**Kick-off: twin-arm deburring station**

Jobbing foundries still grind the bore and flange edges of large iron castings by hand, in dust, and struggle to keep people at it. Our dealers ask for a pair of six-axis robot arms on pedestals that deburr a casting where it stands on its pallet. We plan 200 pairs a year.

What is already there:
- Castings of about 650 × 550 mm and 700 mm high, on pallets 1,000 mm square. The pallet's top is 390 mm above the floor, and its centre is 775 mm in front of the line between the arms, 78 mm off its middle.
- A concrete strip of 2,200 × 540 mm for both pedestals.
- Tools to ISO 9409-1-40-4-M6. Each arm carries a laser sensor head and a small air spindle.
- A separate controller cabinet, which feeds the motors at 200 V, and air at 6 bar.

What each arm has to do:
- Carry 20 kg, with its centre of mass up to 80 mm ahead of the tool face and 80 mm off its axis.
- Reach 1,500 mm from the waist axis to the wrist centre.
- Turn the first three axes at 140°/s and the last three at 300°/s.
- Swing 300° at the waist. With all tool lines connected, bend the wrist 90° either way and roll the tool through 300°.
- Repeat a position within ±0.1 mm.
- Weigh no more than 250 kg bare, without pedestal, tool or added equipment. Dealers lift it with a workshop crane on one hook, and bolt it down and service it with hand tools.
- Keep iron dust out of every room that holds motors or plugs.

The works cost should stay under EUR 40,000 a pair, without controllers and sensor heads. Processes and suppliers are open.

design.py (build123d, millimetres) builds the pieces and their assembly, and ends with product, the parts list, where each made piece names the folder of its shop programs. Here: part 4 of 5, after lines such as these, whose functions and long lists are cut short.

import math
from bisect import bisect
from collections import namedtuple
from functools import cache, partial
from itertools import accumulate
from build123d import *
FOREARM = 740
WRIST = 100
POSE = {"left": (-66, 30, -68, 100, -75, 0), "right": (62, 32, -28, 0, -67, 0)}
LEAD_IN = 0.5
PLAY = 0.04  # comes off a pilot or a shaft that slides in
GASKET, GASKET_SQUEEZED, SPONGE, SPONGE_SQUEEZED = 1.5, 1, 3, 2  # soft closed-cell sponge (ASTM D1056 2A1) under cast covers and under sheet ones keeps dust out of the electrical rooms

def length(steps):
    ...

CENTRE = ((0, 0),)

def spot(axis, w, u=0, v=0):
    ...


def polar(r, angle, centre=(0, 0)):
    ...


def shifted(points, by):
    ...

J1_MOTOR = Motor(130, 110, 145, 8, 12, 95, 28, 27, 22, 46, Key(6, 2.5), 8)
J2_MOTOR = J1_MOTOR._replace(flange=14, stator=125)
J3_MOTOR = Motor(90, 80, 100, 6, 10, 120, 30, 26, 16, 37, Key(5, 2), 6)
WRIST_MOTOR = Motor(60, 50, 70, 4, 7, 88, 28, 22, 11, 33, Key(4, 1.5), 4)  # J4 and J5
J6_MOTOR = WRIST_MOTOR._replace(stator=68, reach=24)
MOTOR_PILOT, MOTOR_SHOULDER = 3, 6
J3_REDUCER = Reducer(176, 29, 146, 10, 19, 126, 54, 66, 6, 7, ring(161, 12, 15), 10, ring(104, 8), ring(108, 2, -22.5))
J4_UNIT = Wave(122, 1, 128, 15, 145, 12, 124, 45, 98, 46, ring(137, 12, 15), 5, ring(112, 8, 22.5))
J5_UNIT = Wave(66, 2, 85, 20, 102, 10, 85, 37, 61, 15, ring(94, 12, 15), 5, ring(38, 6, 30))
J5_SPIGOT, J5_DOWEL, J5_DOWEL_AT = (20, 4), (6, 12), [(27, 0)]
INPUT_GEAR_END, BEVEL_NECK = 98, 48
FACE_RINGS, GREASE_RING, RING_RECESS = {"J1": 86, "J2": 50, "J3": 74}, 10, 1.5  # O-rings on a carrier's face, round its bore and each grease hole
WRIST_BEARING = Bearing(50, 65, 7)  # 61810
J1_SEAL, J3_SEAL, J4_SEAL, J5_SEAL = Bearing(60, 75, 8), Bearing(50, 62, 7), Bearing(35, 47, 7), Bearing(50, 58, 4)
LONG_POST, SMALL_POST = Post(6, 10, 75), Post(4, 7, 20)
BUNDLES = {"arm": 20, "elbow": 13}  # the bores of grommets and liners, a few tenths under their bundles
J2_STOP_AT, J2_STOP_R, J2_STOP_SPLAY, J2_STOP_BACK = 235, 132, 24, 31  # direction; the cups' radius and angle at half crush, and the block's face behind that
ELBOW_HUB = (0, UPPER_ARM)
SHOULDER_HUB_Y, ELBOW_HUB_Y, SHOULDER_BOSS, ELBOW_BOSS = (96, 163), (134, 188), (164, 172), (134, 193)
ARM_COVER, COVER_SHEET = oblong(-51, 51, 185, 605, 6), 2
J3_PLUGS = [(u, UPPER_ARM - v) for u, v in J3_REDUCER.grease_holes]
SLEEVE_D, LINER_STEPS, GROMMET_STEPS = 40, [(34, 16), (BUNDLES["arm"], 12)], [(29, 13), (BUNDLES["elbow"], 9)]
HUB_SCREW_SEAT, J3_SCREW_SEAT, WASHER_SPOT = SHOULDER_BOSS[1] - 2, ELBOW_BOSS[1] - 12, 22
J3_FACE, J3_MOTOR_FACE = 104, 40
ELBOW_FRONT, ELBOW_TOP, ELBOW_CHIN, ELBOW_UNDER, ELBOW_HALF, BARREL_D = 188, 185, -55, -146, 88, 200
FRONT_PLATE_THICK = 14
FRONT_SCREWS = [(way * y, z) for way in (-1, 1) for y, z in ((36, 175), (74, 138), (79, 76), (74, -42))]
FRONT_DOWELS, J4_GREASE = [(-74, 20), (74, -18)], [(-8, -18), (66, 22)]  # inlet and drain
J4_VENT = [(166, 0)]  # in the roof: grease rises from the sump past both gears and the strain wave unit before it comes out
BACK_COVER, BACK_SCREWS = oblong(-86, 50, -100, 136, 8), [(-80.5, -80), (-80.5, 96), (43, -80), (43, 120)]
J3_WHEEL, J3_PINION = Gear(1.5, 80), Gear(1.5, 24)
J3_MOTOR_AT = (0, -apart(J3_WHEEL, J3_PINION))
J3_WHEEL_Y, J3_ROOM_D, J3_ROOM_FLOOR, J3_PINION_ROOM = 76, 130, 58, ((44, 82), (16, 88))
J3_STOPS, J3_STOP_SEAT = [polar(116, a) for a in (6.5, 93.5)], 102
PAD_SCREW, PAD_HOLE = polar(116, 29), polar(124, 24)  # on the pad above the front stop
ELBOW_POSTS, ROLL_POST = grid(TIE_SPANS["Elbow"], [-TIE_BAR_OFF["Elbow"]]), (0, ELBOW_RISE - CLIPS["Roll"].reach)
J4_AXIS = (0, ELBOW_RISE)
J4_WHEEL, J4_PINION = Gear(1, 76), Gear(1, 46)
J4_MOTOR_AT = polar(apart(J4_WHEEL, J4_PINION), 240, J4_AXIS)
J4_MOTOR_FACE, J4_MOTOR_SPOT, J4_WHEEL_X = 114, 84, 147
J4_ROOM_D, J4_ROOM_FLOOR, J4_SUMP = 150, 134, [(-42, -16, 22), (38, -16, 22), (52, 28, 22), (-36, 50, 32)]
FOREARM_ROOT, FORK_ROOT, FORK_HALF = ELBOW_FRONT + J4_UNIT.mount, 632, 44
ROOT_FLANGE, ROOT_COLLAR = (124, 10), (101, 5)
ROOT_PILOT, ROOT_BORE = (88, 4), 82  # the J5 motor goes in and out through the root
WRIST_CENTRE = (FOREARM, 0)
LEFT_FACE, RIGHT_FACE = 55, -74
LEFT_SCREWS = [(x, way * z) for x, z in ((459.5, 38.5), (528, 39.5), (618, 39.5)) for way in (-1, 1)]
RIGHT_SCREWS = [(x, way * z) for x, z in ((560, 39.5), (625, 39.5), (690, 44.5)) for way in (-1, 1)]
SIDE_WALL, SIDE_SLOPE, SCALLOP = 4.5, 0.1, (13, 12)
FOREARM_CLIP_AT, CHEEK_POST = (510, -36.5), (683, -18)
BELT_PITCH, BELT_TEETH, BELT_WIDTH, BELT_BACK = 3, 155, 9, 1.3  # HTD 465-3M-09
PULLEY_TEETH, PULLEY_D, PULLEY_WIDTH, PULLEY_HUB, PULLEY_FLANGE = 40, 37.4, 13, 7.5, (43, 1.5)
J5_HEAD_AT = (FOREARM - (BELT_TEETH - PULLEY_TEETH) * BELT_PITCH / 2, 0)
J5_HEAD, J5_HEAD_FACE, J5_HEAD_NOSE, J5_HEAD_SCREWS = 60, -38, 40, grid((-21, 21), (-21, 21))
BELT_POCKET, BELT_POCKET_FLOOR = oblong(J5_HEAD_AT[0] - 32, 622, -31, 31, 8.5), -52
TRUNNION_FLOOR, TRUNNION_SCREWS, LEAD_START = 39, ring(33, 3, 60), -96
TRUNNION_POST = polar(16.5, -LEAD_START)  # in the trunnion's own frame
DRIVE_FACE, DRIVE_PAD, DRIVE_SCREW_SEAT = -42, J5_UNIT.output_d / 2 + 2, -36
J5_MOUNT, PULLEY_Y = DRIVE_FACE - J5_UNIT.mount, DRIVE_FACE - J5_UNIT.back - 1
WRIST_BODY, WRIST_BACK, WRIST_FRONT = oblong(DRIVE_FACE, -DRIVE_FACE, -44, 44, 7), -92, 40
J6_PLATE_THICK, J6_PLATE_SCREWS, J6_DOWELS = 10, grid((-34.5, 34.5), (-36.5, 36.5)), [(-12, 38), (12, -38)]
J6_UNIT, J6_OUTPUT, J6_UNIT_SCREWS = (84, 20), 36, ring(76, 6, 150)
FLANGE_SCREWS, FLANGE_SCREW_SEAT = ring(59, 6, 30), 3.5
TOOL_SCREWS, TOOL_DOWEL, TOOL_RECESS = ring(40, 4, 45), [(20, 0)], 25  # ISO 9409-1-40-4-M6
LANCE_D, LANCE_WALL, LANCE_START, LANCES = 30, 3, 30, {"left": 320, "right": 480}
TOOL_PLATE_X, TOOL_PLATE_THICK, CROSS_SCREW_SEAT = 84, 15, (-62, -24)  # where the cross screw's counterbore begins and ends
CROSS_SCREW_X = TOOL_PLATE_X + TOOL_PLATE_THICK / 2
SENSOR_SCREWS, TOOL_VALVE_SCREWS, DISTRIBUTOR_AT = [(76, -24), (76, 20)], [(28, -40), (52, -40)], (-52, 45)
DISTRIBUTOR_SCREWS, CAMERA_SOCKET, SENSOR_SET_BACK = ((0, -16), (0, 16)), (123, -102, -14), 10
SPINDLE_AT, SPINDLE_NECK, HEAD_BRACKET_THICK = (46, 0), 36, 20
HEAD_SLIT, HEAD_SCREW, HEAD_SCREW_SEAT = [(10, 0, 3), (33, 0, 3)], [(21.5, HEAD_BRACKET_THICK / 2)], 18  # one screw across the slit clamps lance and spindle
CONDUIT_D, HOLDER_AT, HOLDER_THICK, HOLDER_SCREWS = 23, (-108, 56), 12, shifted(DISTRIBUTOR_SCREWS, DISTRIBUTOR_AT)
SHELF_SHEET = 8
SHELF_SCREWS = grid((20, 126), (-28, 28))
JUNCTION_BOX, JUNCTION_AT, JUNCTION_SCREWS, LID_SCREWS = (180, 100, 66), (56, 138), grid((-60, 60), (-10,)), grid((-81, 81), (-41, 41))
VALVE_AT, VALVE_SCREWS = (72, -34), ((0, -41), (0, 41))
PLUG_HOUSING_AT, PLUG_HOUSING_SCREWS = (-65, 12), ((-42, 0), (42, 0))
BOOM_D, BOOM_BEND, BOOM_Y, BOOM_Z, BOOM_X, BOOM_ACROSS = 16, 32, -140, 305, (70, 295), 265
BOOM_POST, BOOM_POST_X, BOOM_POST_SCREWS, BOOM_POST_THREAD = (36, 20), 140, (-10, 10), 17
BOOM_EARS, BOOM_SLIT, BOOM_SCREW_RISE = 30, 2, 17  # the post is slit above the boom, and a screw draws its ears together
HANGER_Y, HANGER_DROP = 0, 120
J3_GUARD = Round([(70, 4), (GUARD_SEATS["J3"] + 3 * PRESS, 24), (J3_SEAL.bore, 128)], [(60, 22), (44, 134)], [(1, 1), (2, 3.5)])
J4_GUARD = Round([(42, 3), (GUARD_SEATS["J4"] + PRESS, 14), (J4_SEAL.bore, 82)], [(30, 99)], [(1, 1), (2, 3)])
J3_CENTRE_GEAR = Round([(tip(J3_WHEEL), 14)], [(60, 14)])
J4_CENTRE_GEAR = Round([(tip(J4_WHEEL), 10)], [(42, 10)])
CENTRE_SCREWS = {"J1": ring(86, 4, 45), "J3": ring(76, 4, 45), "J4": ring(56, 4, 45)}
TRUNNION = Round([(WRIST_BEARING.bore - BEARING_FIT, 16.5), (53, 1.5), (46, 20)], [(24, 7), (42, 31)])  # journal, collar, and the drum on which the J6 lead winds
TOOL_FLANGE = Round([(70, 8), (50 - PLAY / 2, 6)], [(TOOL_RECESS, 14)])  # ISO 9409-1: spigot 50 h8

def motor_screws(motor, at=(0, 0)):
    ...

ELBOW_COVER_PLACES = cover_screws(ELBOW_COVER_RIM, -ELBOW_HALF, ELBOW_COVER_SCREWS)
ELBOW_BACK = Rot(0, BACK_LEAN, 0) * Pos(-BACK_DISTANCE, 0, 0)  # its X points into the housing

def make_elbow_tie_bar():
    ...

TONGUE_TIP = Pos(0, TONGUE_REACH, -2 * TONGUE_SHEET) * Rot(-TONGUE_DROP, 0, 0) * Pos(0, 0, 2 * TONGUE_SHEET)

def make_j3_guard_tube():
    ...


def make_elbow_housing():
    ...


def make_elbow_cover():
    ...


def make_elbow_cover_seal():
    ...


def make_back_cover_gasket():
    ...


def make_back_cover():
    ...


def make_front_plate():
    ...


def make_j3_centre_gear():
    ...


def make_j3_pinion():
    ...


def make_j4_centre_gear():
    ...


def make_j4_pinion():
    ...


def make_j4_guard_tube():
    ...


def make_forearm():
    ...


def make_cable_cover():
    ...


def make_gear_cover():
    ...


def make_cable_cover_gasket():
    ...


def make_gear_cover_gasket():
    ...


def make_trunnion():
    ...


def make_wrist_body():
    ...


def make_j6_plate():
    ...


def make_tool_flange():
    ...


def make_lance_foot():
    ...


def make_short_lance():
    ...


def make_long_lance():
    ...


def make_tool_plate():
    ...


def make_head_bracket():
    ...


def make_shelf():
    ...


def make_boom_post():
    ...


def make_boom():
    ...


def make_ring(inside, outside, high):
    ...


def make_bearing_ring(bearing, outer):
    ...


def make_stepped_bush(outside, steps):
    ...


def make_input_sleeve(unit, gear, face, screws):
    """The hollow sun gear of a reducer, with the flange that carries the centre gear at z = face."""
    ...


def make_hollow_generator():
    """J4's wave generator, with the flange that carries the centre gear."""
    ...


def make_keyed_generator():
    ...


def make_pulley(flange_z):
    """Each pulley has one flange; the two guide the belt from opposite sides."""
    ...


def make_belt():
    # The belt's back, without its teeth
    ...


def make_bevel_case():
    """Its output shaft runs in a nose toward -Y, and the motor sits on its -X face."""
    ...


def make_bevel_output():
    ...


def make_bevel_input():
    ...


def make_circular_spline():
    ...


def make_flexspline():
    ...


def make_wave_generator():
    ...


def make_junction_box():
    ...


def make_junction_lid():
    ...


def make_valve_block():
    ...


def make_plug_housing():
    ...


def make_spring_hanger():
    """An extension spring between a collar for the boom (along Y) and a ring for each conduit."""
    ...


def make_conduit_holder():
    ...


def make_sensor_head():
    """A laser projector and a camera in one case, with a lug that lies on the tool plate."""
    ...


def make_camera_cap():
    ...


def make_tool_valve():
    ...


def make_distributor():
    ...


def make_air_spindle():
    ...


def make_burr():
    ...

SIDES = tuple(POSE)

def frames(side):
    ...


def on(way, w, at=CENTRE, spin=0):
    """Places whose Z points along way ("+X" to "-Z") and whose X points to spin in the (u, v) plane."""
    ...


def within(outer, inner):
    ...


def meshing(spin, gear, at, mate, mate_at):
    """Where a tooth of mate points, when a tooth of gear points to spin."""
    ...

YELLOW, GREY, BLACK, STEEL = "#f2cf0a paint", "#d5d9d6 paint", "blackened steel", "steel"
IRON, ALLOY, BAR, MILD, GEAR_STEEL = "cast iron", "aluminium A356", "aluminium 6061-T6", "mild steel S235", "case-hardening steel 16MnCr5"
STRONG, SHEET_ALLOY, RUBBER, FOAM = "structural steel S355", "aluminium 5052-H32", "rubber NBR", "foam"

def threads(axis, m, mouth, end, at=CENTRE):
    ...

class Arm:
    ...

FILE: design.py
    def elbow(self):
        what, place = "hollow cycloidal reducer, 176 mm case, 36.6:1, 340 N m, with main bearings", on("+Y", J3_FACE)
        self.made("Elbow housing", make_elbow_housing, ALLOY, YELLOW, "elbow")
        self.reducer("J3", J3_REDUCER, what, 8500, "elbow", "upper arm", place)
        self.items["J3 reducer carrier"].copies[:] = [("upper arm", *on("+Y", J3_FACE, [ELBOW_HUB]))]
        self.washer_screws("J3 hub screw", 10, 40, "upper arm", on("+Y", J3_SCREW_SEAT, shifted(J3_REDUCER.output_holes, ELBOW_HUB)))
        self.plugs("J3 grease", 6, "upper arm", on("+Y", ELBOW_BOSS[1] - 5, J3_PLUGS))
        self.made("J3 guard tube", make_j3_guard_tube, "steel C45", BLACK, "upper arm", on("-Y", ELBOW_BOSS[1], [ELBOW_HUB]))
        grommet = J3_GUARD.inside[0][0]
        self.bought("Hub grommet", partial(make_stepped_bush, grommet, GROMMET_STEPS), f"split end bush for conduit 22, {grommet} across, cable bore {BUNDLES['elbow']}", "upper arm",
                    on("-Y", ELBOW_BOSS[1], [ELBOW_HUB]), material=RUBBER, finish="black rubber")
        self.seal("J3 seal", J3_SEAL, "elbow", on("+Y", J3_ROOM_FLOOR - J3_SEAL.width))
        face, rings = J3_WHEEL_Y - J3_FACE, J3_FACE + J3_REDUCER.output + RING_RECESS / 2
        self.o_ring("J3 face ring", FACE_RINGS["J3"], "upper arm", on("+Y", rings, [ELBOW_HUB]), "Upper arm")
        self.o_ring("J3 grease ring", GREASE_RING, "upper arm", on("+Y", rings, J3_PLUGS), "Upper arm")
        self.centre_drive("J3", partial(make_input_sleeve, J3_REDUCER, J3_CENTRE_GEAR, face, CENTRE_SCREWS["J3"]), what, 340, J3_CENTRE_GEAR, make_j3_centre_gear, face, place)
        rotor = on("+Y", J3_MOTOR_FACE, [J3_MOTOR_AT], meshing(0, J3_WHEEL, (0, 0), J3_PINION, J3_MOTOR_AT))
        self.motor("J3", J3_MOTOR, "1 kW 3.2 N m", 5400, "elbow", on("+Y", J3_MOTOR_FACE, [J3_MOTOR_AT], 180), rotor)
        self.made("J3 pinion", make_j3_pinion, GEAR_STEEL, STEEL, "J3 rotor", within(rotor, on("+Z", MOTOR_SHOULDER)))
        self.shaft_end("J3 pinion", 6, "J3 rotor", within(rotor, on("+Z", J3_MOTOR.reach + 1)))
        self.stops("elbow", on("+Y", J3_STOP_SEAT, J3_STOPS))
        self.screws("Pad screw", 8, 10, "elbow", on("+Y", J3_FACE, [PAD_SCREW]))
        self.tie_bar("Elbow", "Elbow tie bar", make_elbow_tie_bar, "elbow", "-Y", J3_MOTOR_FACE, ELBOW_POSTS, 0)
        self.clip_on_post("Roll", LONG_POST._replace(long=30), "elbow", on("-Y", J3_MOTOR_FACE, [ROLL_POST], 90))
        self.made("Elbow cover", make_elbow_cover, "ABS", "#f2cf0a plastic", "elbow")
        self.screws("Elbow cover screw", 5, 10, "elbow", within(map(Location, ELBOW_COVER_PLACES), on("+Z", PLAY)))  # the formed wall is a little full here
        self.cover_seal("Elbow cover seal", make_elbow_cover_seal, "elbow", -ELBOW_HALF, "Elbow housing")
        self.made("Back cover gasket", make_back_cover_gasket, FOAM, "black rubber", "elbow", within([ELBOW_BACK], on("+X", -SPONGE)))
        self.made("Back cover", make_back_cover, MILD, YELLOW, "elbow", within([ELBOW_BACK], on("+X", -SPONGE_SQUEEZED - COVER_SHEET)))
        self.screws("Back cover screw", 4, 12, "elbow", within([ELBOW_BACK], on("-X", -SPONGE_SQUEEZED - COVER_SHEET, BACK_SCREWS)))
        self.join("Stop buffer", "Stop bush")
        self.join("J3 guard tube", "Upper arm")
        self.join("Hub grommet", "J3 guard tube")
        self.join("J3 seal", "Elbow housing")
        self.shaft("J3 centre gear", "elbow", on("+Y", J3_WHEEL_Y), "J3", 36.6, ("J3 input sleeve", "J3 reducer carrier"), True)
        self.shaft("J3 rotor", "elbow", rotor, "J3 centre gear", -J3_WHEEL.teeth / J3_PINION.teeth, ("J3 pinion", "J3 centre gear"))

    def forearm_roll(self):
        what, place = "hollow strain wave reducer size 32, 50:1, 76 N m, with crossed roller bearing for 580 N m", on("+X", FOREARM_ROOT, [J4_AXIS])
        self.wave_unit("J4", J4_UNIT, what, 4500, "elbow", place, "forearm", on("+X", FOREARM_ROOT))
        self.centre_drive("J4", make_hollow_generator, what, 540, J4_CENTRE_GEAR, make_j4_centre_gear, J4_WHEEL_X - FOREARM_ROOT, place)
        self.made("J4 guard tube", make_j4_guard_tube, "steel C45", BLACK, "forearm", on("-X", FOREARM_ROOT + ROOT_PILOT[1] + J4_GUARD.outside[0][1]))
        self.seal("J4 seal", J4_SEAL, "elbow", on("+X", J4_ROOM_FLOOR - J4_SEAL.width, [J4_AXIS]))
        rotor = on("+X", J4_MOTOR_FACE, [J4_MOTOR_AT], meshing(0, J4_WHEEL, J4_AXIS, J4_PINION, J4_MOTOR_AT))
        self.motor("J4", WRIST_MOTOR, "0.4 kW 1.3 N m", 1700, "elbow", on("+X", J4_MOTOR_FACE, [J4_MOTOR_AT], 180), rotor)
        self.made("J4 pinion", make_j4_pinion, GEAR_STEEL, STEEL, "J4 rotor", within(rotor, on("+Z", MOTOR_SHOULDER)))
        self.shaft_end("J4 pinion", 4, "J4 rotor", within(rotor, on("+Z", WRIST_MOTOR.reach + 1)))
        face = ELBOW_FRONT + FRONT_PLATE_THICK
        self.made("Front plate", make_front_plate, BAR, YELLOW, "elbow", on("+X", ELBOW_FRONT))  # on flange sealant
        self.screws("Front plate screw", 5, 25, "elbow", on("+X", face, FRONT_SCREWS))
        self.dowels("Front plate dowel", 6, 20, "elbow", on("+X", ELBOW_FRONT - 9, FRONT_DOWELS))
        self.nipple("J4 grease nipple", "elbow", on("+X", face, J4_GREASE[:1]))
        self.plugs("J4 drain", 6, "elbow", on("+X", face, J4_GREASE[1:]))
        self.plugs("J4 vent", 6, "elbow", on("+Z", ELBOW_TOP, J4_VENT))
        self.made("Forearm", make_forearm, ALLOY, YELLOW, "forearm")
        self.washer_screws("Forearm screw", 5, 20, "forearm", on("+X", FOREARM_ROOT + ROOT_FLANGE[1], J4_UNIT.output_holes))
        for pair in (("Front plate dowel", "Elbow housing"), ("J4 seal", "Elbow housing"), ("J4 guard tube", "J4 reducer output")):
            self.join(*pair)
        self.shaft("J4 centre gear", "elbow", on("+X", J4_WHEEL_X, [J4_AXIS]), "J4", -50, ("J4 input sleeve", "J4 reducer output"), True)
        self.shaft("J4 rotor", "elbow", rotor, "J4 centre gear", -J4_WHEEL.teeth / J4_PINION.teeth, ("J4 pinion", "J4 centre gear"))

    def wrist_bend(self):
        self.made("Wrist body", make_wrist_body, ALLOY, YELLOW, "wrist")
        what, place = "flat strain wave reducer size 25, 80:1, 60 N m, sealed, with crossed roller bearing", on("+Y", DRIVE_FACE, [WRIST_CENTRE])
        self.wave_unit("J5", J5_UNIT, what, 1500, "forearm", place, "wrist", on("+Y", DRIVE_FACE))
        end = PULLEY_Y - PULLEY_HUB + 0.5
        self.bought("J5 input shaft", make_keyed_generator, what, "J5 input", place, grams=170, finish=STEEL, threads=threads("Z", 4, end - DRIVE_FACE, end - DRIVE_FACE + 12))
        self.washer_screws("J5 drive screw", 5, 16, "wrist", on("+Y", DRIVE_SCREW_SEAT, J5_UNIT.output_holes))
        self.dowels("J5 drive dowel", *J5_DOWEL, "wrist", on("+Y", DRIVE_FACE - J5_DOWEL[1] / 2, J5_DOWEL_AT))
        self.join("J5 drive dowel", "J5 reducer output")
        # The trunnion slides in its bearing, with its collar half a millimetre clear, so that nothing has to be shimmed across the fork.
        # Its seat, the drive face and both faces of the J6 plate are bedded in flange sealant, which is not drawn
        floor = TRUNNION_FLOOR + TRUNNION.inside[0][1]
        self.made("Trunnion", make_trunnion, "steel C45", STEEL, "wrist", on("+Y", TRUNNION_FLOOR))
        self.screws("Trunnion screw", 4, 16, "wrist", on("+Y", floor, TRUNNION_SCREWS))
        self.clip_on_post("Wrist", SMALL_POST, "wrist", within(on("+Y", floor), on("+Z", 0, [TRUNNION_POST], -LEAD_START)))
        for name, body, at in (("inner", "wrist", CENTRE), ("outer", "forearm", [WRIST_CENTRE])):
            self.bought(f"J5 {name} ring", partial(make_bearing_ring, WRIST_BEARING, name == "outer"), "sealed ball bearing 61810-2RS ({}x{}x{})".format(*WRIST_BEARING), body,
                        on("-Y", LEFT_FACE, at), material="bearing steel 100Cr6", finish=STEEL)
        self.seal("J5 seal", J5_SEAL, "forearm", on("-Y", LEFT_FACE - WRIST_BEARING.width - LEAD_IN, [WRIST_CENTRE]))
        what, rotor = "spiral bevel gearbox 60 mm, 1:1, 5 N m, sealed, hollow input 11", on("+X", J5_HEAD_AT[0] - BEVEL_NECK)
        self.bought("Bevel case", make_bevel_case, what, "forearm", [Pos(J5_HEAD_AT[0], 0, 0)], grams=560, finish="aluminium",
                    threads=threads("X", 4, -BEVEL_NECK, 11 - BEVEL_NECK, motor_screws(WRIST_MOTOR)) + threads("Y", 5, J5_HEAD_FACE, J5_HEAD_FACE + 12, J5_HEAD_SCREWS))
        self.bought("Bevel output", make_bevel_output, what, "J5 bevel shaft", on("+Y", 0, [J5_HEAD_AT]), grams=210, finish=STEEL, threads=threads("Z", 4, end, end + 12))
        self.bought("Bevel input", make_bevel_input, what, "J5 rotor", rotor, grams=60, finish=STEEL)
        seats = on("-Y", BELT_POCKET_FLOOR, shifted(J5_HEAD_SCREWS, J5_HEAD_AT))
        self.bought("Bevel washer", partial(make_ring, 5.3, 15, 2), "heavy washer DIN 7349 5.3x15x2", "forearm", seats, material="steel C45", finish="zinc steel")
        self.screws("Bevel screw", 5, 25, "forearm", within(seats, on("+Z", 2)))
        self.motor("J5", WRIST_MOTOR, "0.4 kW 1.3 N m", 1700, "forearm", rotor, rotor)
        for name, side, body, at, flange_z in (("J5 drive pulley", "inner", "J5 bevel shaft", J5_HEAD_AT, 0), ("J5 driven pulley", "outer", "J5 input", WRIST_CENTRE, PULLEY_WIDTH - PULLEY_FLANGE[1])):
            self.bought(name, partial(make_pulley, flange_z), f"timing pulley HTD {PULLEY_TEETH}-3M-09, {side} flange, bore 11 with keyway", body, on("-Y", PULLEY_Y, [at]),
                        material="steel C45", finish=BLACK)
            self.shaft_end(name, 4, body, on("-Y", PULLEY_Y - PULLEY_HUB, [at]))
        self.bought("J5 belt", make_belt, f"timing belt HTD {BELT_TEETH * BELT_PITCH}-3M-09", "forearm", on("-Y", PULLEY_Y - (PULLEY_WIDTH - BELT_WIDTH) / 2),
                    material="rubber CR", finish="black rubber")
        self.shaft("J5 input", "forearm", on("-Y", J5_MOUNT, [WRIST_CENTRE]), "J5", -80, ("J5 input shaft", "J5 reducer output"), True)
        self.shaft("J5 bevel shaft", "forearm", on("-Y", 0, [J5_HEAD_AT]), "J5 input", 1, ("J5 drive pulley", "J5 driven pulley"), belt="J5 belt")
        self.shaft("J5 rotor", "forearm", rotor, "J5 bevel shaft", 1, ("Bevel input", "Bevel output"), True)
        for name, make, make_gasket, way, face, out in (("Gear cover", make_gear_cover, make_gear_cover_gasket, "-Y", RIGHT_FACE, -1),
                                                        ("Cable cover", make_cable_cover, make_cable_cover_gasket, "+Y", LEFT_FACE, 1)):
            rim = face + out * GASKET_SQUEEZED
            self.made(f"{name} gasket", make_gasket, FOAM, "black rubber", "forearm", on("-Y", (face + rim + GASKET) / 2))
            self.made(name, make, ALLOY, YELLOW, "forearm", on(way, rim))
            self.screws(f"{name} screw", 4, 20, "forearm", on(way, rim + out * SCALLOP[1], LEFT_SCREWS if out > 0 else RIGHT_SCREWS))
        self.clip("Forearm", "forearm", on("+Y", LEFT_FACE, [FOREARM_CLIP_AT], 90))
        self.clip_on_post("Cheek", SMALL_POST._replace(long=12), "forearm", on("+Y", LEFT_FACE, [CHEEK_POST], -90))
        self.join("J5 outer ring", "Forearm")
        self.join("J5 seal", "Forearm")

    def flange_roll(self):
        rotor, face = on("+X", WRIST_FRONT), WRIST_FRONT + J6_PLATE_THICK
        self.made("J6 plate", make_j6_plate, "steel C45", BLACK, "wrist", rotor)
        self.screws("J6 plate screw", 5, 20, "wrist", on("+X", face, J6_PLATE_SCREWS))
        self.dowels("J6 dowel", 4, 12, "wrist", on("+X", WRIST_FRONT - 6, J6_DOWELS))
        self.motor("J6", J6_MOTOR, "0.2 kW 0.65 N m", 1300, "wrist", rotor, rotor)
        what = "strain wave reducer size 20, 50:1, with crossed roller bearing"
        self.bought("Circular spline", make_circular_spline, what, "wrist", on("+X", face), grams=520, finish=BLACK)
        self.bought("Flexspline", make_flexspline, what, "flange", on("+X", face - WRIST), grams=380, finish=BLACK, threads=threads("Z", 4, J6_OUTPUT, 28, FLANGE_SCREWS))
        self.bought("Wave generator", make_wave_generator, what, "J6 rotor", rotor, grams=80, finish=STEEL)
        self.shaft_end("Wave generator", 4, "J6 rotor", within(rotor, on("+Z", J6_MOTOR.reach + 1)))
        self.screws("J6 unit screw", 4, 25, "wrist", on("+X", face + J6_UNIT[1], J6_UNIT_SCREWS))
        flange = on("+X", -length(TOOL_FLANGE.outside))
        self.made("Tool flange", make_tool_flange, "steel C45", BLACK, "flange", flange)
        self.screws("Flange screw", 4, 10, "flange", within(flange, on("+Z", FLANGE_SCREW_SEAT, FLANGE_SCREWS)))
        self.shaft("J6 rotor", "wrist", rotor, "J6", -50, ("Wave generator", "Flexspline"), True)
        self.join("J6 dowel", "Wrist body")

    def tool(self):
        self.made("Lance foot", make_lance_foot, "stainless steel 303", STEEL, "flange", on("+X", -4))
        self.screws("Tool screw", 6, 20, "flange", on("+X", 10, TOOL_SCREWS))
        self.dowels("Tool dowel", 6, 16, "flange", on("+X", -8, TOOL_DOWEL))
        self.lance = {"left": "Short lance", "right": "Long lance"}[self.side]
        self.made(self.lance, {"left": make_short_lance, "right": make_long_lance}[self.side], BAR, "aluminium", "flange", on("+X", LANCE_START))
        plate, front = on("+X", TOOL_PLATE_X), on("+X", TOOL_PLATE_X + TOOL_PLATE_THICK)
        self.made("Tool plate", make_tool_plate, BAR, "black paint", "flange", plate)
        self.screws("Cross screw", 6, 35, "flange", on("-Y", CROSS_SCREW_SEAT[1], [(CROSS_SCREW_X, 0)]))
        self.bought("Conduit holder", make_conduit_holder, "conduit holder for conduit 17", "flange", within(plate, on("+Z", -HOLDER_THICK)), material="PA6", finish="black plastic")
        self.screws("Holder screw", 5, 35, "flange", within(plate, on("-Z", -HOLDER_THICK, HOLDER_SCREWS)))
        what, sensor = "3D laser vision sensor 24 V 10 W", within(front, on("+Z", -SENSOR_SET_BACK))
        self.bought("Sensor head", make_sensor_head, what, "flange", sensor, grams=900, finish="#3b3d42 paint")
        self.bought("Camera cap", make_camera_cap, what, "flange", sensor, grams=150, finish="#1d6b5c paint")
        self.screws("Sensor screw", 6, 20, "flange", within(front, on("+Z", 8, SENSOR_SCREWS)))
        self.bought("Tool valve", make_tool_valve, "air regulator block for spindle and float", "flange", front, grams=260, finish="#55565a paint", threads=threads("Z", 5, 0, 12, TOOL_VALVE_SCREWS))
        self.bought("Distributor", make_distributor, "round sensor distributor 24 V", "flange", within(front, on("+Z", 0, [DISTRIBUTOR_AT])), grams=180, finish="#4a4f52 plastic",
                    threads=threads("Z", 5, 0, 12, DISTRIBUTOR_SCREWS))
        self.screws("Tool plate screw", 5, 25, "flange", within(plate, on("-Z", 0, TOOL_VALVE_SCREWS)))
        bracket = on("+X", LANCE_START + LANCES[self.side] - HEAD_BRACKET_THICK)
        self.spindle = within(bracket, on("+Z", 0, [SPINDLE_AT]))
        self.made("Head bracket", make_head_bracket, BAR, "black paint", "flange", bracket)
        self.screws("Head screw", 6, 35, "flange", within(bracket, on("+Y", HEAD_SCREW_SEAT, HEAD_SCREW)))
        what = "air motor spindle 150 W 12000 rpm, 6 bar, with air float, silencer and deburring wheel"
        self.bought("Air spindle", make_air_spindle, what, "flange", self.spindle, grams=420, finish="black paint")
        self.bought("Burr", make_burr, what, "spindle", self.spindle, grams=130, finish=STEEL)
        self.shaft("spindle", "flange", self.spindle, None, None, None)
        self.join("Tool dowel", "Tool flange")
        self.join(self.lance, "Lance foot", "glue")
        self.join("Head bracket", self.lance, "clamp")
        self.join("Head bracket", "Air spindle", "clamp")

    def equipment(self):
        top = ELBOW_TOP + SHELF_SHEET
        self.made("Shelf", make_shelf, SHEET_ALLOY, YELLOW, "elbow", on("+Z", ELBOW_TOP))
        self.screws("Shelf screw", 8, 20, "elbow", on("+Z", top, SHELF_SCREWS))
        box, what = on("+Z", top, [JUNCTION_AT]), "terminal box 180x100x80 with glands and terminals"
        self.bought("Junction box", make_junction_box, what, "elbow", box, grams=520, finish="#cfcdc2 plastic", threads=threads("Z", 4, JUNCTION_BOX[2], JUNCTION_BOX[2] - 12, LID_SCREWS))
        self.bought("Junction lid", make_junction_lid, f"lid of the {what}", "elbow", within(box, on("+Z", JUNCTION_BOX[2])), grams=90, finish="#cfcdc2 plastic")
        self.screws("Lid screw", 4, 16, "elbow", within(box, on("+Z", JUNCTION_BOX[2] + 8, LID_SCREWS)))
        self.bought("Valve block", make_valve_block, "solenoid valve manifold, 3 stations, 24 V 3 W", "elbow", on("+Z", top, [VALVE_AT]), grams=620, finish="white plastic")
        self.bought("Plug housing", make_plug_housing, "heavy-duty surface housing with hood, size 10B", "elbow", on("+Z", top, [PLUG_HOUSING_AT]), grams=380, finish="#8d9296 paint")
        for name, long, seat_z, holes, at in (("Junction screw", 10, 3, JUNCTION_SCREWS, JUNCTION_AT), ("Valve screw", 14, 8, VALVE_SCREWS, VALVE_AT),
                                              ("Plug housing screw", 12, 5, PLUG_HOUSING_SCREWS, PLUG_HOUSING_AT)):
            self.screws(name, 5, long, "elbow", on("+Z", top + seat_z, shifted(holes, at)))
        self.made("Boom post", make_boom_post, BAR, YELLOW, "elbow", on("+X", BOOM_POST_X - BOOM_POST[1] / 2, [(BOOM_Y, BOOM_Z)]))
        self.screws("Boom post screw", 8, 20, "elbow", on("-Z", ELBOW_TOP, [(BOOM_POST_X, BOOM_Y + v) for v in BOOM_POST_SCREWS]))
        self.made("Boom", make_boom, MILD, YELLOW, "elbow", [Pos(BOOM_X[0], BOOM_Y, BOOM_Z)])
        self.screws("Boom screw", 8, 35, "elbow", on("-Y", BOOM_Y - BOOM_POST[0] / 2, [(BOOM_POST_X, BOOM_Z + BOOM_SCREW_RISE)]))
        self.join("Boom post", "Boom", "clamp")
        self.hanger = Pos(BOOM_X[1], HANGER_Y, BOOM_Z) * Rot(0, POSE[self.side][2], 0)
        self.bought("Spring hanger", make_spring_hanger, "conduit spring hanger with twin clip", "elbow", [self.hanger], grams=90, finish=BLACK)
        self.join("Spring hanger", "Boom", "clamp")  # by its collar's own screw; collar, spring and clips are drawn as one rigid piece

    # ------------------------------------------------------------ names and places in the product
    def link_of(self, body):
        return self.shafts[body].link if body in self.shafts else body

    def body_name(self, body):
        return "floor" if body == "base" else f"{self.side} {body}"

    def names(self, what):
        """The copies of a piece on this arm: all of them, or with (piece, k, ...) those counted from 0."""
        name, *picks = what if isinstance(what, tuple) else (what,)
        before = sum(len(arm.items[name].copies) for arm in arms()[:SIDES.index(self.side)] if name in arm.items)
        return [f"{name}-{before + k + 1}" for k in picks or range(len(self.items[name].copies))]

    def name(self, what):
        return self.names(what)[0]

    def point(self, link, p, place=Location()):
        return [round(v, 3) for v in (frames(self.side)[link] * place * Pos(*p)).position]

    def way(self, link, direction, place=Location()):
        frame = frames(self.side)[link] * place
        return [round(v, 7) for v in (frame * Pos(*direction)).position - frame.position]


@cache
def arms():
    return [Arm(side) for side in SIDES]


def copies(name):
    owners = [arm for arm in arms() if name in arm.items]
    piece = owners[0].items[name].make()
    return [frames(arm.side)[arm.link_of(body)] * place * piece for arm in owners for body, place in arm.items[name].copies]


# ---------------------------------------------------------------- order of assembly
def order_of(arm):
    def put(link, way, travel, *pieces):
        """One step: the pieces, or a group, come from that way of the link's frame."""
        names = [name for p in pieces for name in ([f"@{arm.side} {p[1:]}"] if p[0] == "@" else arm.names(p))]
        if isinstance(way, list):
            return [{"put": names, "path": [arm.way(link, move) for move in way]}]
        return [{"put": names, "from": arm.way(link, spot(way[1], int(way[0] + "1"))), "travel": travel} if way else {"put": names}]

    def first(*pieces):
        return put(None, None, 0, *pieces)

    def each(link, way, travel, *pieces):
        return [step for p in pieces for step in put(link, way, travel, *(p if isinstance(p, list) else [p]))]

    def screw(*pieces):
        """Each goes in along its own axis; those that point the same way share a step."""
        steps = []
        for p in pieces:
            name, *picks = p if isinstance(p, tuple) else (p,)
            item, ways = arm.items[name], {}
            for k in picks or range(len(item.copies)):
                body, place = item.copies[k]
                ways.setdefault(tuple(arm.way(arm.link_of(body), (0, 0, 1), place)), []).append(arm.name((name, k)))
            steps += [{"put": names, "from": list(way), "travel": round(10 - item.make().bounding_box().min.Z)} for way, names in ways.items()]
        return steps

    def in_turn(name):
        return screw(*[(name, k) for k in range(len(arm.items[name].copies))])

    def group(name, *steps):
        return [{"group": f"{arm.side} {name}", "steps": [step for some in steps for step in some]}]

    def motor(joint):
        return [f"{joint} {part}" for part in ("stator", "rotor", "brake", "encoder")]

    def geared_motor(joint, link, way):
        return group(f"{joint} motor", first(*motor(joint)), each(link, way, 60, f"{joint} pinion", f"{joint} pinion washer"), screw(f"{joint} pinion screw"))

    def hollow_reducer(joint, link, way):
        return group(f"{joint} reducer", first(f"{joint} reducer case", f"{joint} reducer carrier", f"{joint} input sleeve"),
                     each(link, way, 60, f"{joint} O-ring", f"{joint} centre gear"), screw(f"{joint} centre screw"))

    def stop(link, way, *picks):
        return each(link, way, 30, ("Stop bush", *picks), ("Stop buffer", *picks)) + screw(("Stop screw", *picks))

    def clip(name):
        return screw(f"{name} clip", f"{name} clip screw")

    def on_posts(name, bar, link, way):
        return screw((f"{name} tie post", 0, 1), (f"{name} tie post", 2, 3)) + put(link, way, 90, bar) + screw(f"{name} tie screw")

    back = [tuple(Plane(ELBOW_BACK).x_dir * -40)]
    tongue = [tuple(Plane(TONGUE_TIP).z_dir * 50)]
    stages = [
        group("pedestal", first("Pedestal foot"), each("base", "+Z", 40, "Pedestal column", "Pedestal top", "Jack lug")),
        # waist, built upside down on a bench
        hollow_reducer("J1", "turret", "+Z"),
        group("base", first("Base"), each("base", "+Z", 30, "Top ring", "Stop block", "J1 face ring", "J1 grease ring"), screw("Top ring screw", "Stop block screw", "J1 drain plug"),
              put("base", "+Y", 20, "Rating plate")),
        group("waist", first("Turret"), each("turret", "-Z", 90, "J1 seal", "@J1 reducer"), screw("J1 case screw"), stop("turret", "-Z", 0), put("base", "-Z", 80, "@base"),
              screw("J1 carrier screw"), put("base", "-Z", 400, "J1 guard tube"), on_posts("Base", "Tie bar", "base", "-Z")),
        put("base", "+Z", 50, "@pedestal"), screw("Anchor bolt"), put("base", "+Z", 60, "@waist"), screw("Jack screw"), in_turn("Base bolt"),
        screw("J1 grease nipple", "Turret tie post", "Eyebolt", "J1 vent plug"),
        geared_motor("J1", "turret", "-Z"), put("turret", [(0, 0, 60), (0, -200, 0)], 0, "@J1 motor"), screw("J1 motor screw"),
        group("floor", first("Floor plate"), put("turret", "+Z", 20, "Floor seal")), put("turret", "-Y", 150, "@floor"), screw("Floor screw"),
        # shoulder
        group("J2 reducer", first("J2 reducer case", "J2 reducer carrier"), put("turret", "-Y", 40, "J2 O-ring"), put("turret", "+Y", 30, "J2 hub dowel")),
        put("turret", "+Y", 100, "Clamp tongue"), each("turret", [(0, 22, 0), (-160, 0, 0)], 0, ("Tongue screw", 1), ("Tongue screw", 0)),
        put("turret", "+Y", 100, "@J2 reducer"), screw("J2 case screw"),
        group("J2 stop", first("J2 stop block"), *[put("turret", [spot("Y", 0, *polar(20, J2_STOP_AT + way * (J2_STOP_SPLAY + 90)))], 0, ("Crush cup", k)) for k, way in enumerate((1, -1))]),
        put("turret", "+Y", 40, "@J2 stop"), screw("J2 stop screw"),
        group("upper arm", first("Upper arm"), each("upper arm", "-Y", 50, "J2 face ring", "J2 grease ring", "J3 face ring", "J3 grease ring")),
        put("upper arm", "+Y", 100, "@upper arm"), screw("J2 hub screw", "J2 grease plug"),
        group("J2 motor", first(*motor("J2")), put("turret", "+Y", 60, "J2 input gear"), screw("J2 input screw")), put("turret", "-Y", 300, "@J2 motor"), screw("J2 motor screw"),
        # forearm and wrist
        group("J6 drive", first("J6 plate"), put("wrist", "-X", 50, *motor("J6")), screw("J6 motor screw"), each("wrist", "+X", 40, "Wave generator", "Wave generator washer"),
              screw("Wave generator screw"), put("wrist", "+X", 50, "Circular spline", "Flexspline"), screw("J6 unit screw")),
        group("wrist", first("Wrist body"), put("wrist", "+X", 20, "J6 dowel")),
        group("J5 reducer", first("J5 reducer case", "J5 reducer output", "J5 input shaft"), each("forearm", "+Y", 30, "J5 O-ring", "J5 drive dowel")),
        group("forearm", first("Forearm"), put("forearm", "+Y", 150, "Bevel case", "Bevel output", "Bevel input"), put("forearm", "-Y", 30, "Bevel washer"), screw("Bevel screw"),
              put("forearm", "-X", 360, *motor("J5")), screw("J5 motor screw"),
              each("forearm", "+Y", 30, "J5 seal", ["J5 inner ring", "J5 outer ring"]), put("forearm", "+X", 160, "@wrist"), put("forearm", "-Y", 50, "@J5 reducer"), screw("J5 case screw"),
              put("forearm", "+Y", 110, "J5 drive screw"), put("forearm", "+Y", 30, "Trunnion"), screw("Trunnion screw", "Wrist tie post"),
              each("forearm", "-Y", 30, "J5 drive pulley", "J5 belt", "J5 driven pulley", "J5 drive pulley washer", "J5 driven pulley washer"),
              screw("J5 drive pulley screw", "J5 driven pulley screw"), each("forearm", "-Y", 30, "Gear cover gasket", "Gear cover"), screw("Gear cover screw"),
              put("wrist", "+X", 140, "@J6 drive"), screw("J6 plate screw"), put("flange", "+X", 20, "Tool flange"), screw("Flange screw"),
              screw("Cheek tie post"), clip("Wrist"), clip("Cheek")),
        # elbow
        hollow_reducer("J3", "elbow", "-Y"), geared_motor("J3", "elbow", "+Y"), geared_motor("J4", "elbow", "+X"),
        group("J4 reducer", first("J4 reducer case", "J4 reducer output", "J4 input sleeve"), each("elbow", "+X", 110, "J4 O-ring", "J4 guard tube"),
              put("elbow", "-X", 50, "J4 centre gear"), screw("J4 centre screw")),
        group("front plate", first("Front plate"), put("elbow", "-X", 40, "@J4 reducer"), screw("J4 case screw", "J4 grease nipple", "J4 drain plug")),
        group("elbow", first("Elbow housing"), each("elbow", "+Y", 70, "J3 seal", "@J3 reducer"), screw("J3 case screw", "Pad screw", "J4 vent plug"), stop("elbow", "+Y", 1, 2),
              each("elbow", "+X", 100, "J4 seal", "Front plate dowel", "@front plate"), screw("Front plate screw"), put("elbow", "-X", 300, "@J4 motor"), screw("J4 motor screw"),
              put("elbow", "-Y", 210, "@J3 motor"), screw("J3 motor screw", "Roll tie post"), on_posts("Elbow", "Elbow tie bar", "elbow", "-Y")),
        put("elbow", "-Y", 100, "@elbow"), screw("J3 hub screw", "J3 grease plug"), put("forearm", "+X", 30, "@forearm"),
        *[put("forearm", [(30, 0, 0), (0, 2 * y, 2 * z)], 0, ("Forearm screw", k)) for k, (y, z) in enumerate(J4_UNIT.output_holes)],
        put("upper arm", "+Y", 170, "J3 guard tube"),
        # harness, laid while the base's window is open, and covers
        screw("Earth screw", "Arm earth screw"), *map(clip, ("Base", "Arm", "Elbow", "Roll", "Forearm")),
        screw("Coil clip"), put("base", [(0, 0, -14), (-50, 0, 0), (0, 0, 40), (-250, 0, 0)], 0, "Coil clip screw"),
        each("turret", [(0, -20, 0), (0, 0, 65), (0, -200, 0)], 0, "Turret clip", "Turret clip screw"), put("turret", "+Y", 20, "Window grommet"),
        group("panel", first("Connector panel"), each("base", "+X", 20, "Board spacer", "Battery board"), screw("Board screw"), each("base", "-X", 20, "Power socket", "Encoder socket"),
              screw("Socket screw", "Air inlet", "Camera inlet"), each("base", "-X", 70, "Battery box", "Cell", "Battery lid"), screw("Battery screw", "Battery lid screw")),
        each("base", "-X", 80, "Panel gasket", "@panel"), screw("Panel screw"),
        each("turret", tongue, 0, ("Clamp liner", 0), ("Harness clamp", 0)), each("upper arm", "+Y", 60, ("Clamp liner", 1), ("Harness clamp", 1)),
        screw("Tongue clamp screw", "Clamp screw"), each("upper arm", "+Y", 30, "Hub grommet", "Cover spacer", "Harness cover"), screw("Harness cover screw", "Cover spacer screw"),
        put("upper arm", "+Y", 20, "Conduit bracket"), screw("Bracket screw", "Conduit fitting"),
        each("forearm", "+Y", 30, "Cable cover gasket", "Cable cover"), screw("Cable cover screw"),
        each("turret", "-Y", 160, "Turret cover seal", "Turret cover"), screw("Turret cover screw"), each("elbow", "-Y", 80, "Elbow cover seal", "Elbow cover"), screw("Elbow cover screw"),
        each("elbow", back, 0, "Back cover gasket", "Back cover"), screw("Back cover screw"),
        # equipment and tool
        group("shelf", first("Shelf"), put("elbow", "+Z", 20, "Boom post"), screw("Boom post screw")),
        put("elbow", "+Z", 40, "@shelf"), screw("Shelf screw"), each("elbow", "+Z", 40, "Junction box", "Valve block", "Plug housing"),
        screw("Junction screw", "Valve screw"), in_turn("Plug housing screw"), put("elbow", "+X", 100, "Boom"), screw("Boom screw"), put("elbow", "+Y", 150, "Spring hanger"),
        each("flange", "+X", 20, "Tool dowel", "Lance foot"), in_turn("Tool screw"), put("flange", "+X", 80, arm.lance),
        group("tool", first("Tool plate"), each("flange", "+X", 60, ["Sensor head", "Camera cap"], "Tool valve", "Distributor"), screw("Sensor screw", "Tool plate screw"),
              put("flange", "-X", 20, "Conduit holder"), screw("Holder screw")),
        put("flange", "+X", LANCES[arm.side] + 10, "@tool"), put("flange", "-Y", 90, "Cross screw"),
        each("flange", "+X", 30, "Head bracket", ["Air spindle", "Burr"]), screw("Head screw"), put("elbow", "+Z", 30, "Junction lid"), screw("Lid screw"),
    ]
    return [step for stage in stages for step in stage]


# ---------------------------------------------------------------- wiring
# All supplies come from the controller's cabinet, which holds the six amplifiers, the brake outputs and the stop circuit with its two contactors.
#   200 V three-phase, one amplifier a motor, by the power socket: J1 7 A, J2 13 A, J3 5 A, J4 and J5 2.6 A, J6 1.6 A; three times that for seconds
#   24 V brake outputs, by the power socket: 0.8 A at J1 and J2, 0.5 A at J3, 0.3 A in the wrist; a stop cuts them, and springs close the brakes
#   5 V, 0.15 A and a serial pair for each encoder, in a screened cable of its own from the encoder socket
#   6 V back-up for the six encoders, from four C cells by the battery board
#   24 V, 0.4 A, laser enable and trigger for the sensor head, and 24 V, 0.3 A for the valves, in two cables from the encoder socket by the junction box
#   the camera's data, in a screened Ethernet cable of twisted pairs from its own inlet, by a screened insert of the plug housing
#   protective earth from the power socket to each motor's frame, and to the earth screws in the base and the upper arm
#   air at 6 bar from the inlet, by the valve block and the tool's regulator to the spindle and its float
# Twist, over the length that lies on the axis: J1 170 degrees in 424 mm, J3 105 in 290, J4 200 in 450; the 4.4 mm cables there bear 450 a metre.
# The thicker camera cable and the hose cross J1 in a spiral of their own, 680 long. At J5 the lead winds on the trunnion's drum in one layer, out of a rolling loop.
MOTOR_WIRES = ((1.5, 7, 0.8), (2.5, 13, 0.8), (1, 5, 0.5), (0.5, 2.6, 0.3), (0.5, 2.6, 0.3), (0.34, 1.6, 0.3))  # mm2, amps, brake's amps
SCREENED = {2: ("2xAWG30 screened PTFE robot cable", 2.6), 4: ("4x0.14 screened robot cable", 4.4), 8: ("8x0.14 screened robot cable", 5.4)}
ENCODER_CORES = (("5V", "red", 0.15), ("0V", "black", 0.15), ("SD+", "green", 0.01), ("SD-", "yellow", 0.01))
SENSOR_CORES = (("SENSOR_24V", "brown", 0.4), ("LASER_ENABLE", "white", 0.01), ("SENSOR_0V", "blue", 0.4), ("TRIGGER", "black", 0.01))
VALVE_CORES = (("VALVE_1", "green", 0.1), ("VALVE_2", "yellow", 0.1), ("VALVE_3", "grey", 0.1), ("VALVE_0V", "pink", 0.3))
# An end called mould is a gland, behind which the cores go to the unit's terminals and the hose to its port
# Sealed plugs for power and encoder: the way out of the socket and the way in which the cable leaves, in the motor's frame
SIDEWAYS, REARWARD, FORWARD = (1, 0, 0), (0, 0, -1), (0, 0, 1)
MOTOR_PLUGS = {"J1": (J1_MOTOR, ("M23 6", REARWARD, REARWARD), ("M12 8", SIDEWAYS, (0, -1, 0))),
               "J2": (J2_MOTOR, ("M23 6", REARWARD, REARWARD), ("M12 8", SIDEWAYS, (0, -1, 0))),
               "J3": (J3_MOTOR, ("M17 6", REARWARD, REARWARD), ("M12 8", SIDEWAYS, (0, 1, 0))),
               "J4": (WRIST_MOTOR, ("M12 power 6", SIDEWAYS, REARWARD), ("M8 8", SIDEWAYS, REARWARD)),
               "J5": (WRIST_MOTOR, ("M12 power 6", SIDEWAYS, FORWARD), ("M8 8", SIDEWAYS, FORWARD))}
J6_PLUGS = (615, 60)  # the J6 motor's lead is plugged under the sealed cable cover
LEAD_LOOP, LEAD_GRIP, LEAD_R, LEAD_Y = 290, 3.5, 27, 71  # its loop's length, what of that lies in the wrist's clip, its radius and its plane
EARTH_PIN = 41  # the power socket's earth contact, after its forty others
AIR_HOSE, PILOT_HOSE = (8, 5.5), (6, 4)
# The conduit from the hanger to the tool, and that from the upper arm to the hanger: free length, and where the fitter leads it.
TOOL_DRESS = {"left": (1130, [(520, -100, 200), (640, -205, 165), (780, -250, 150), (880, -190, 80), (900, -40, -10)]),
              "right": (1130, [(400, -100, 100), (380, -150, -90), (480, -130, -170), (620, -115, -20), (700, -125, 70)])}
ARM_DRESS = {"left": (885, [(90, 290, 690), (230, 270, 650), (330, 160, 630)]),
             "right": (850, [(60, 270, 600), (190, 200, 650), (272, 105, 800)])}


def wrist_loop(angle):
    """Where the fitter lays the J6 lead: from its clip on the wrist round the J5 axis, back along the cheek and in a half turn to the cheek's clip."""
    start = angle + LEAD_START
    straights = LEAD_LOOP - LEAD_R * math.radians(270 - start)
    turn = ((FOREARM + CHEEK_POST[0] - straights) / 2, 0)
    return [spot("Y", LEAD_Y, *polar(LEAD_R, a, at)) for at, turns in ((WRIST_CENTRE, range(90, start + 20, -30)[::-1]), (turn, range(90, 271, 30))) for a in turns]
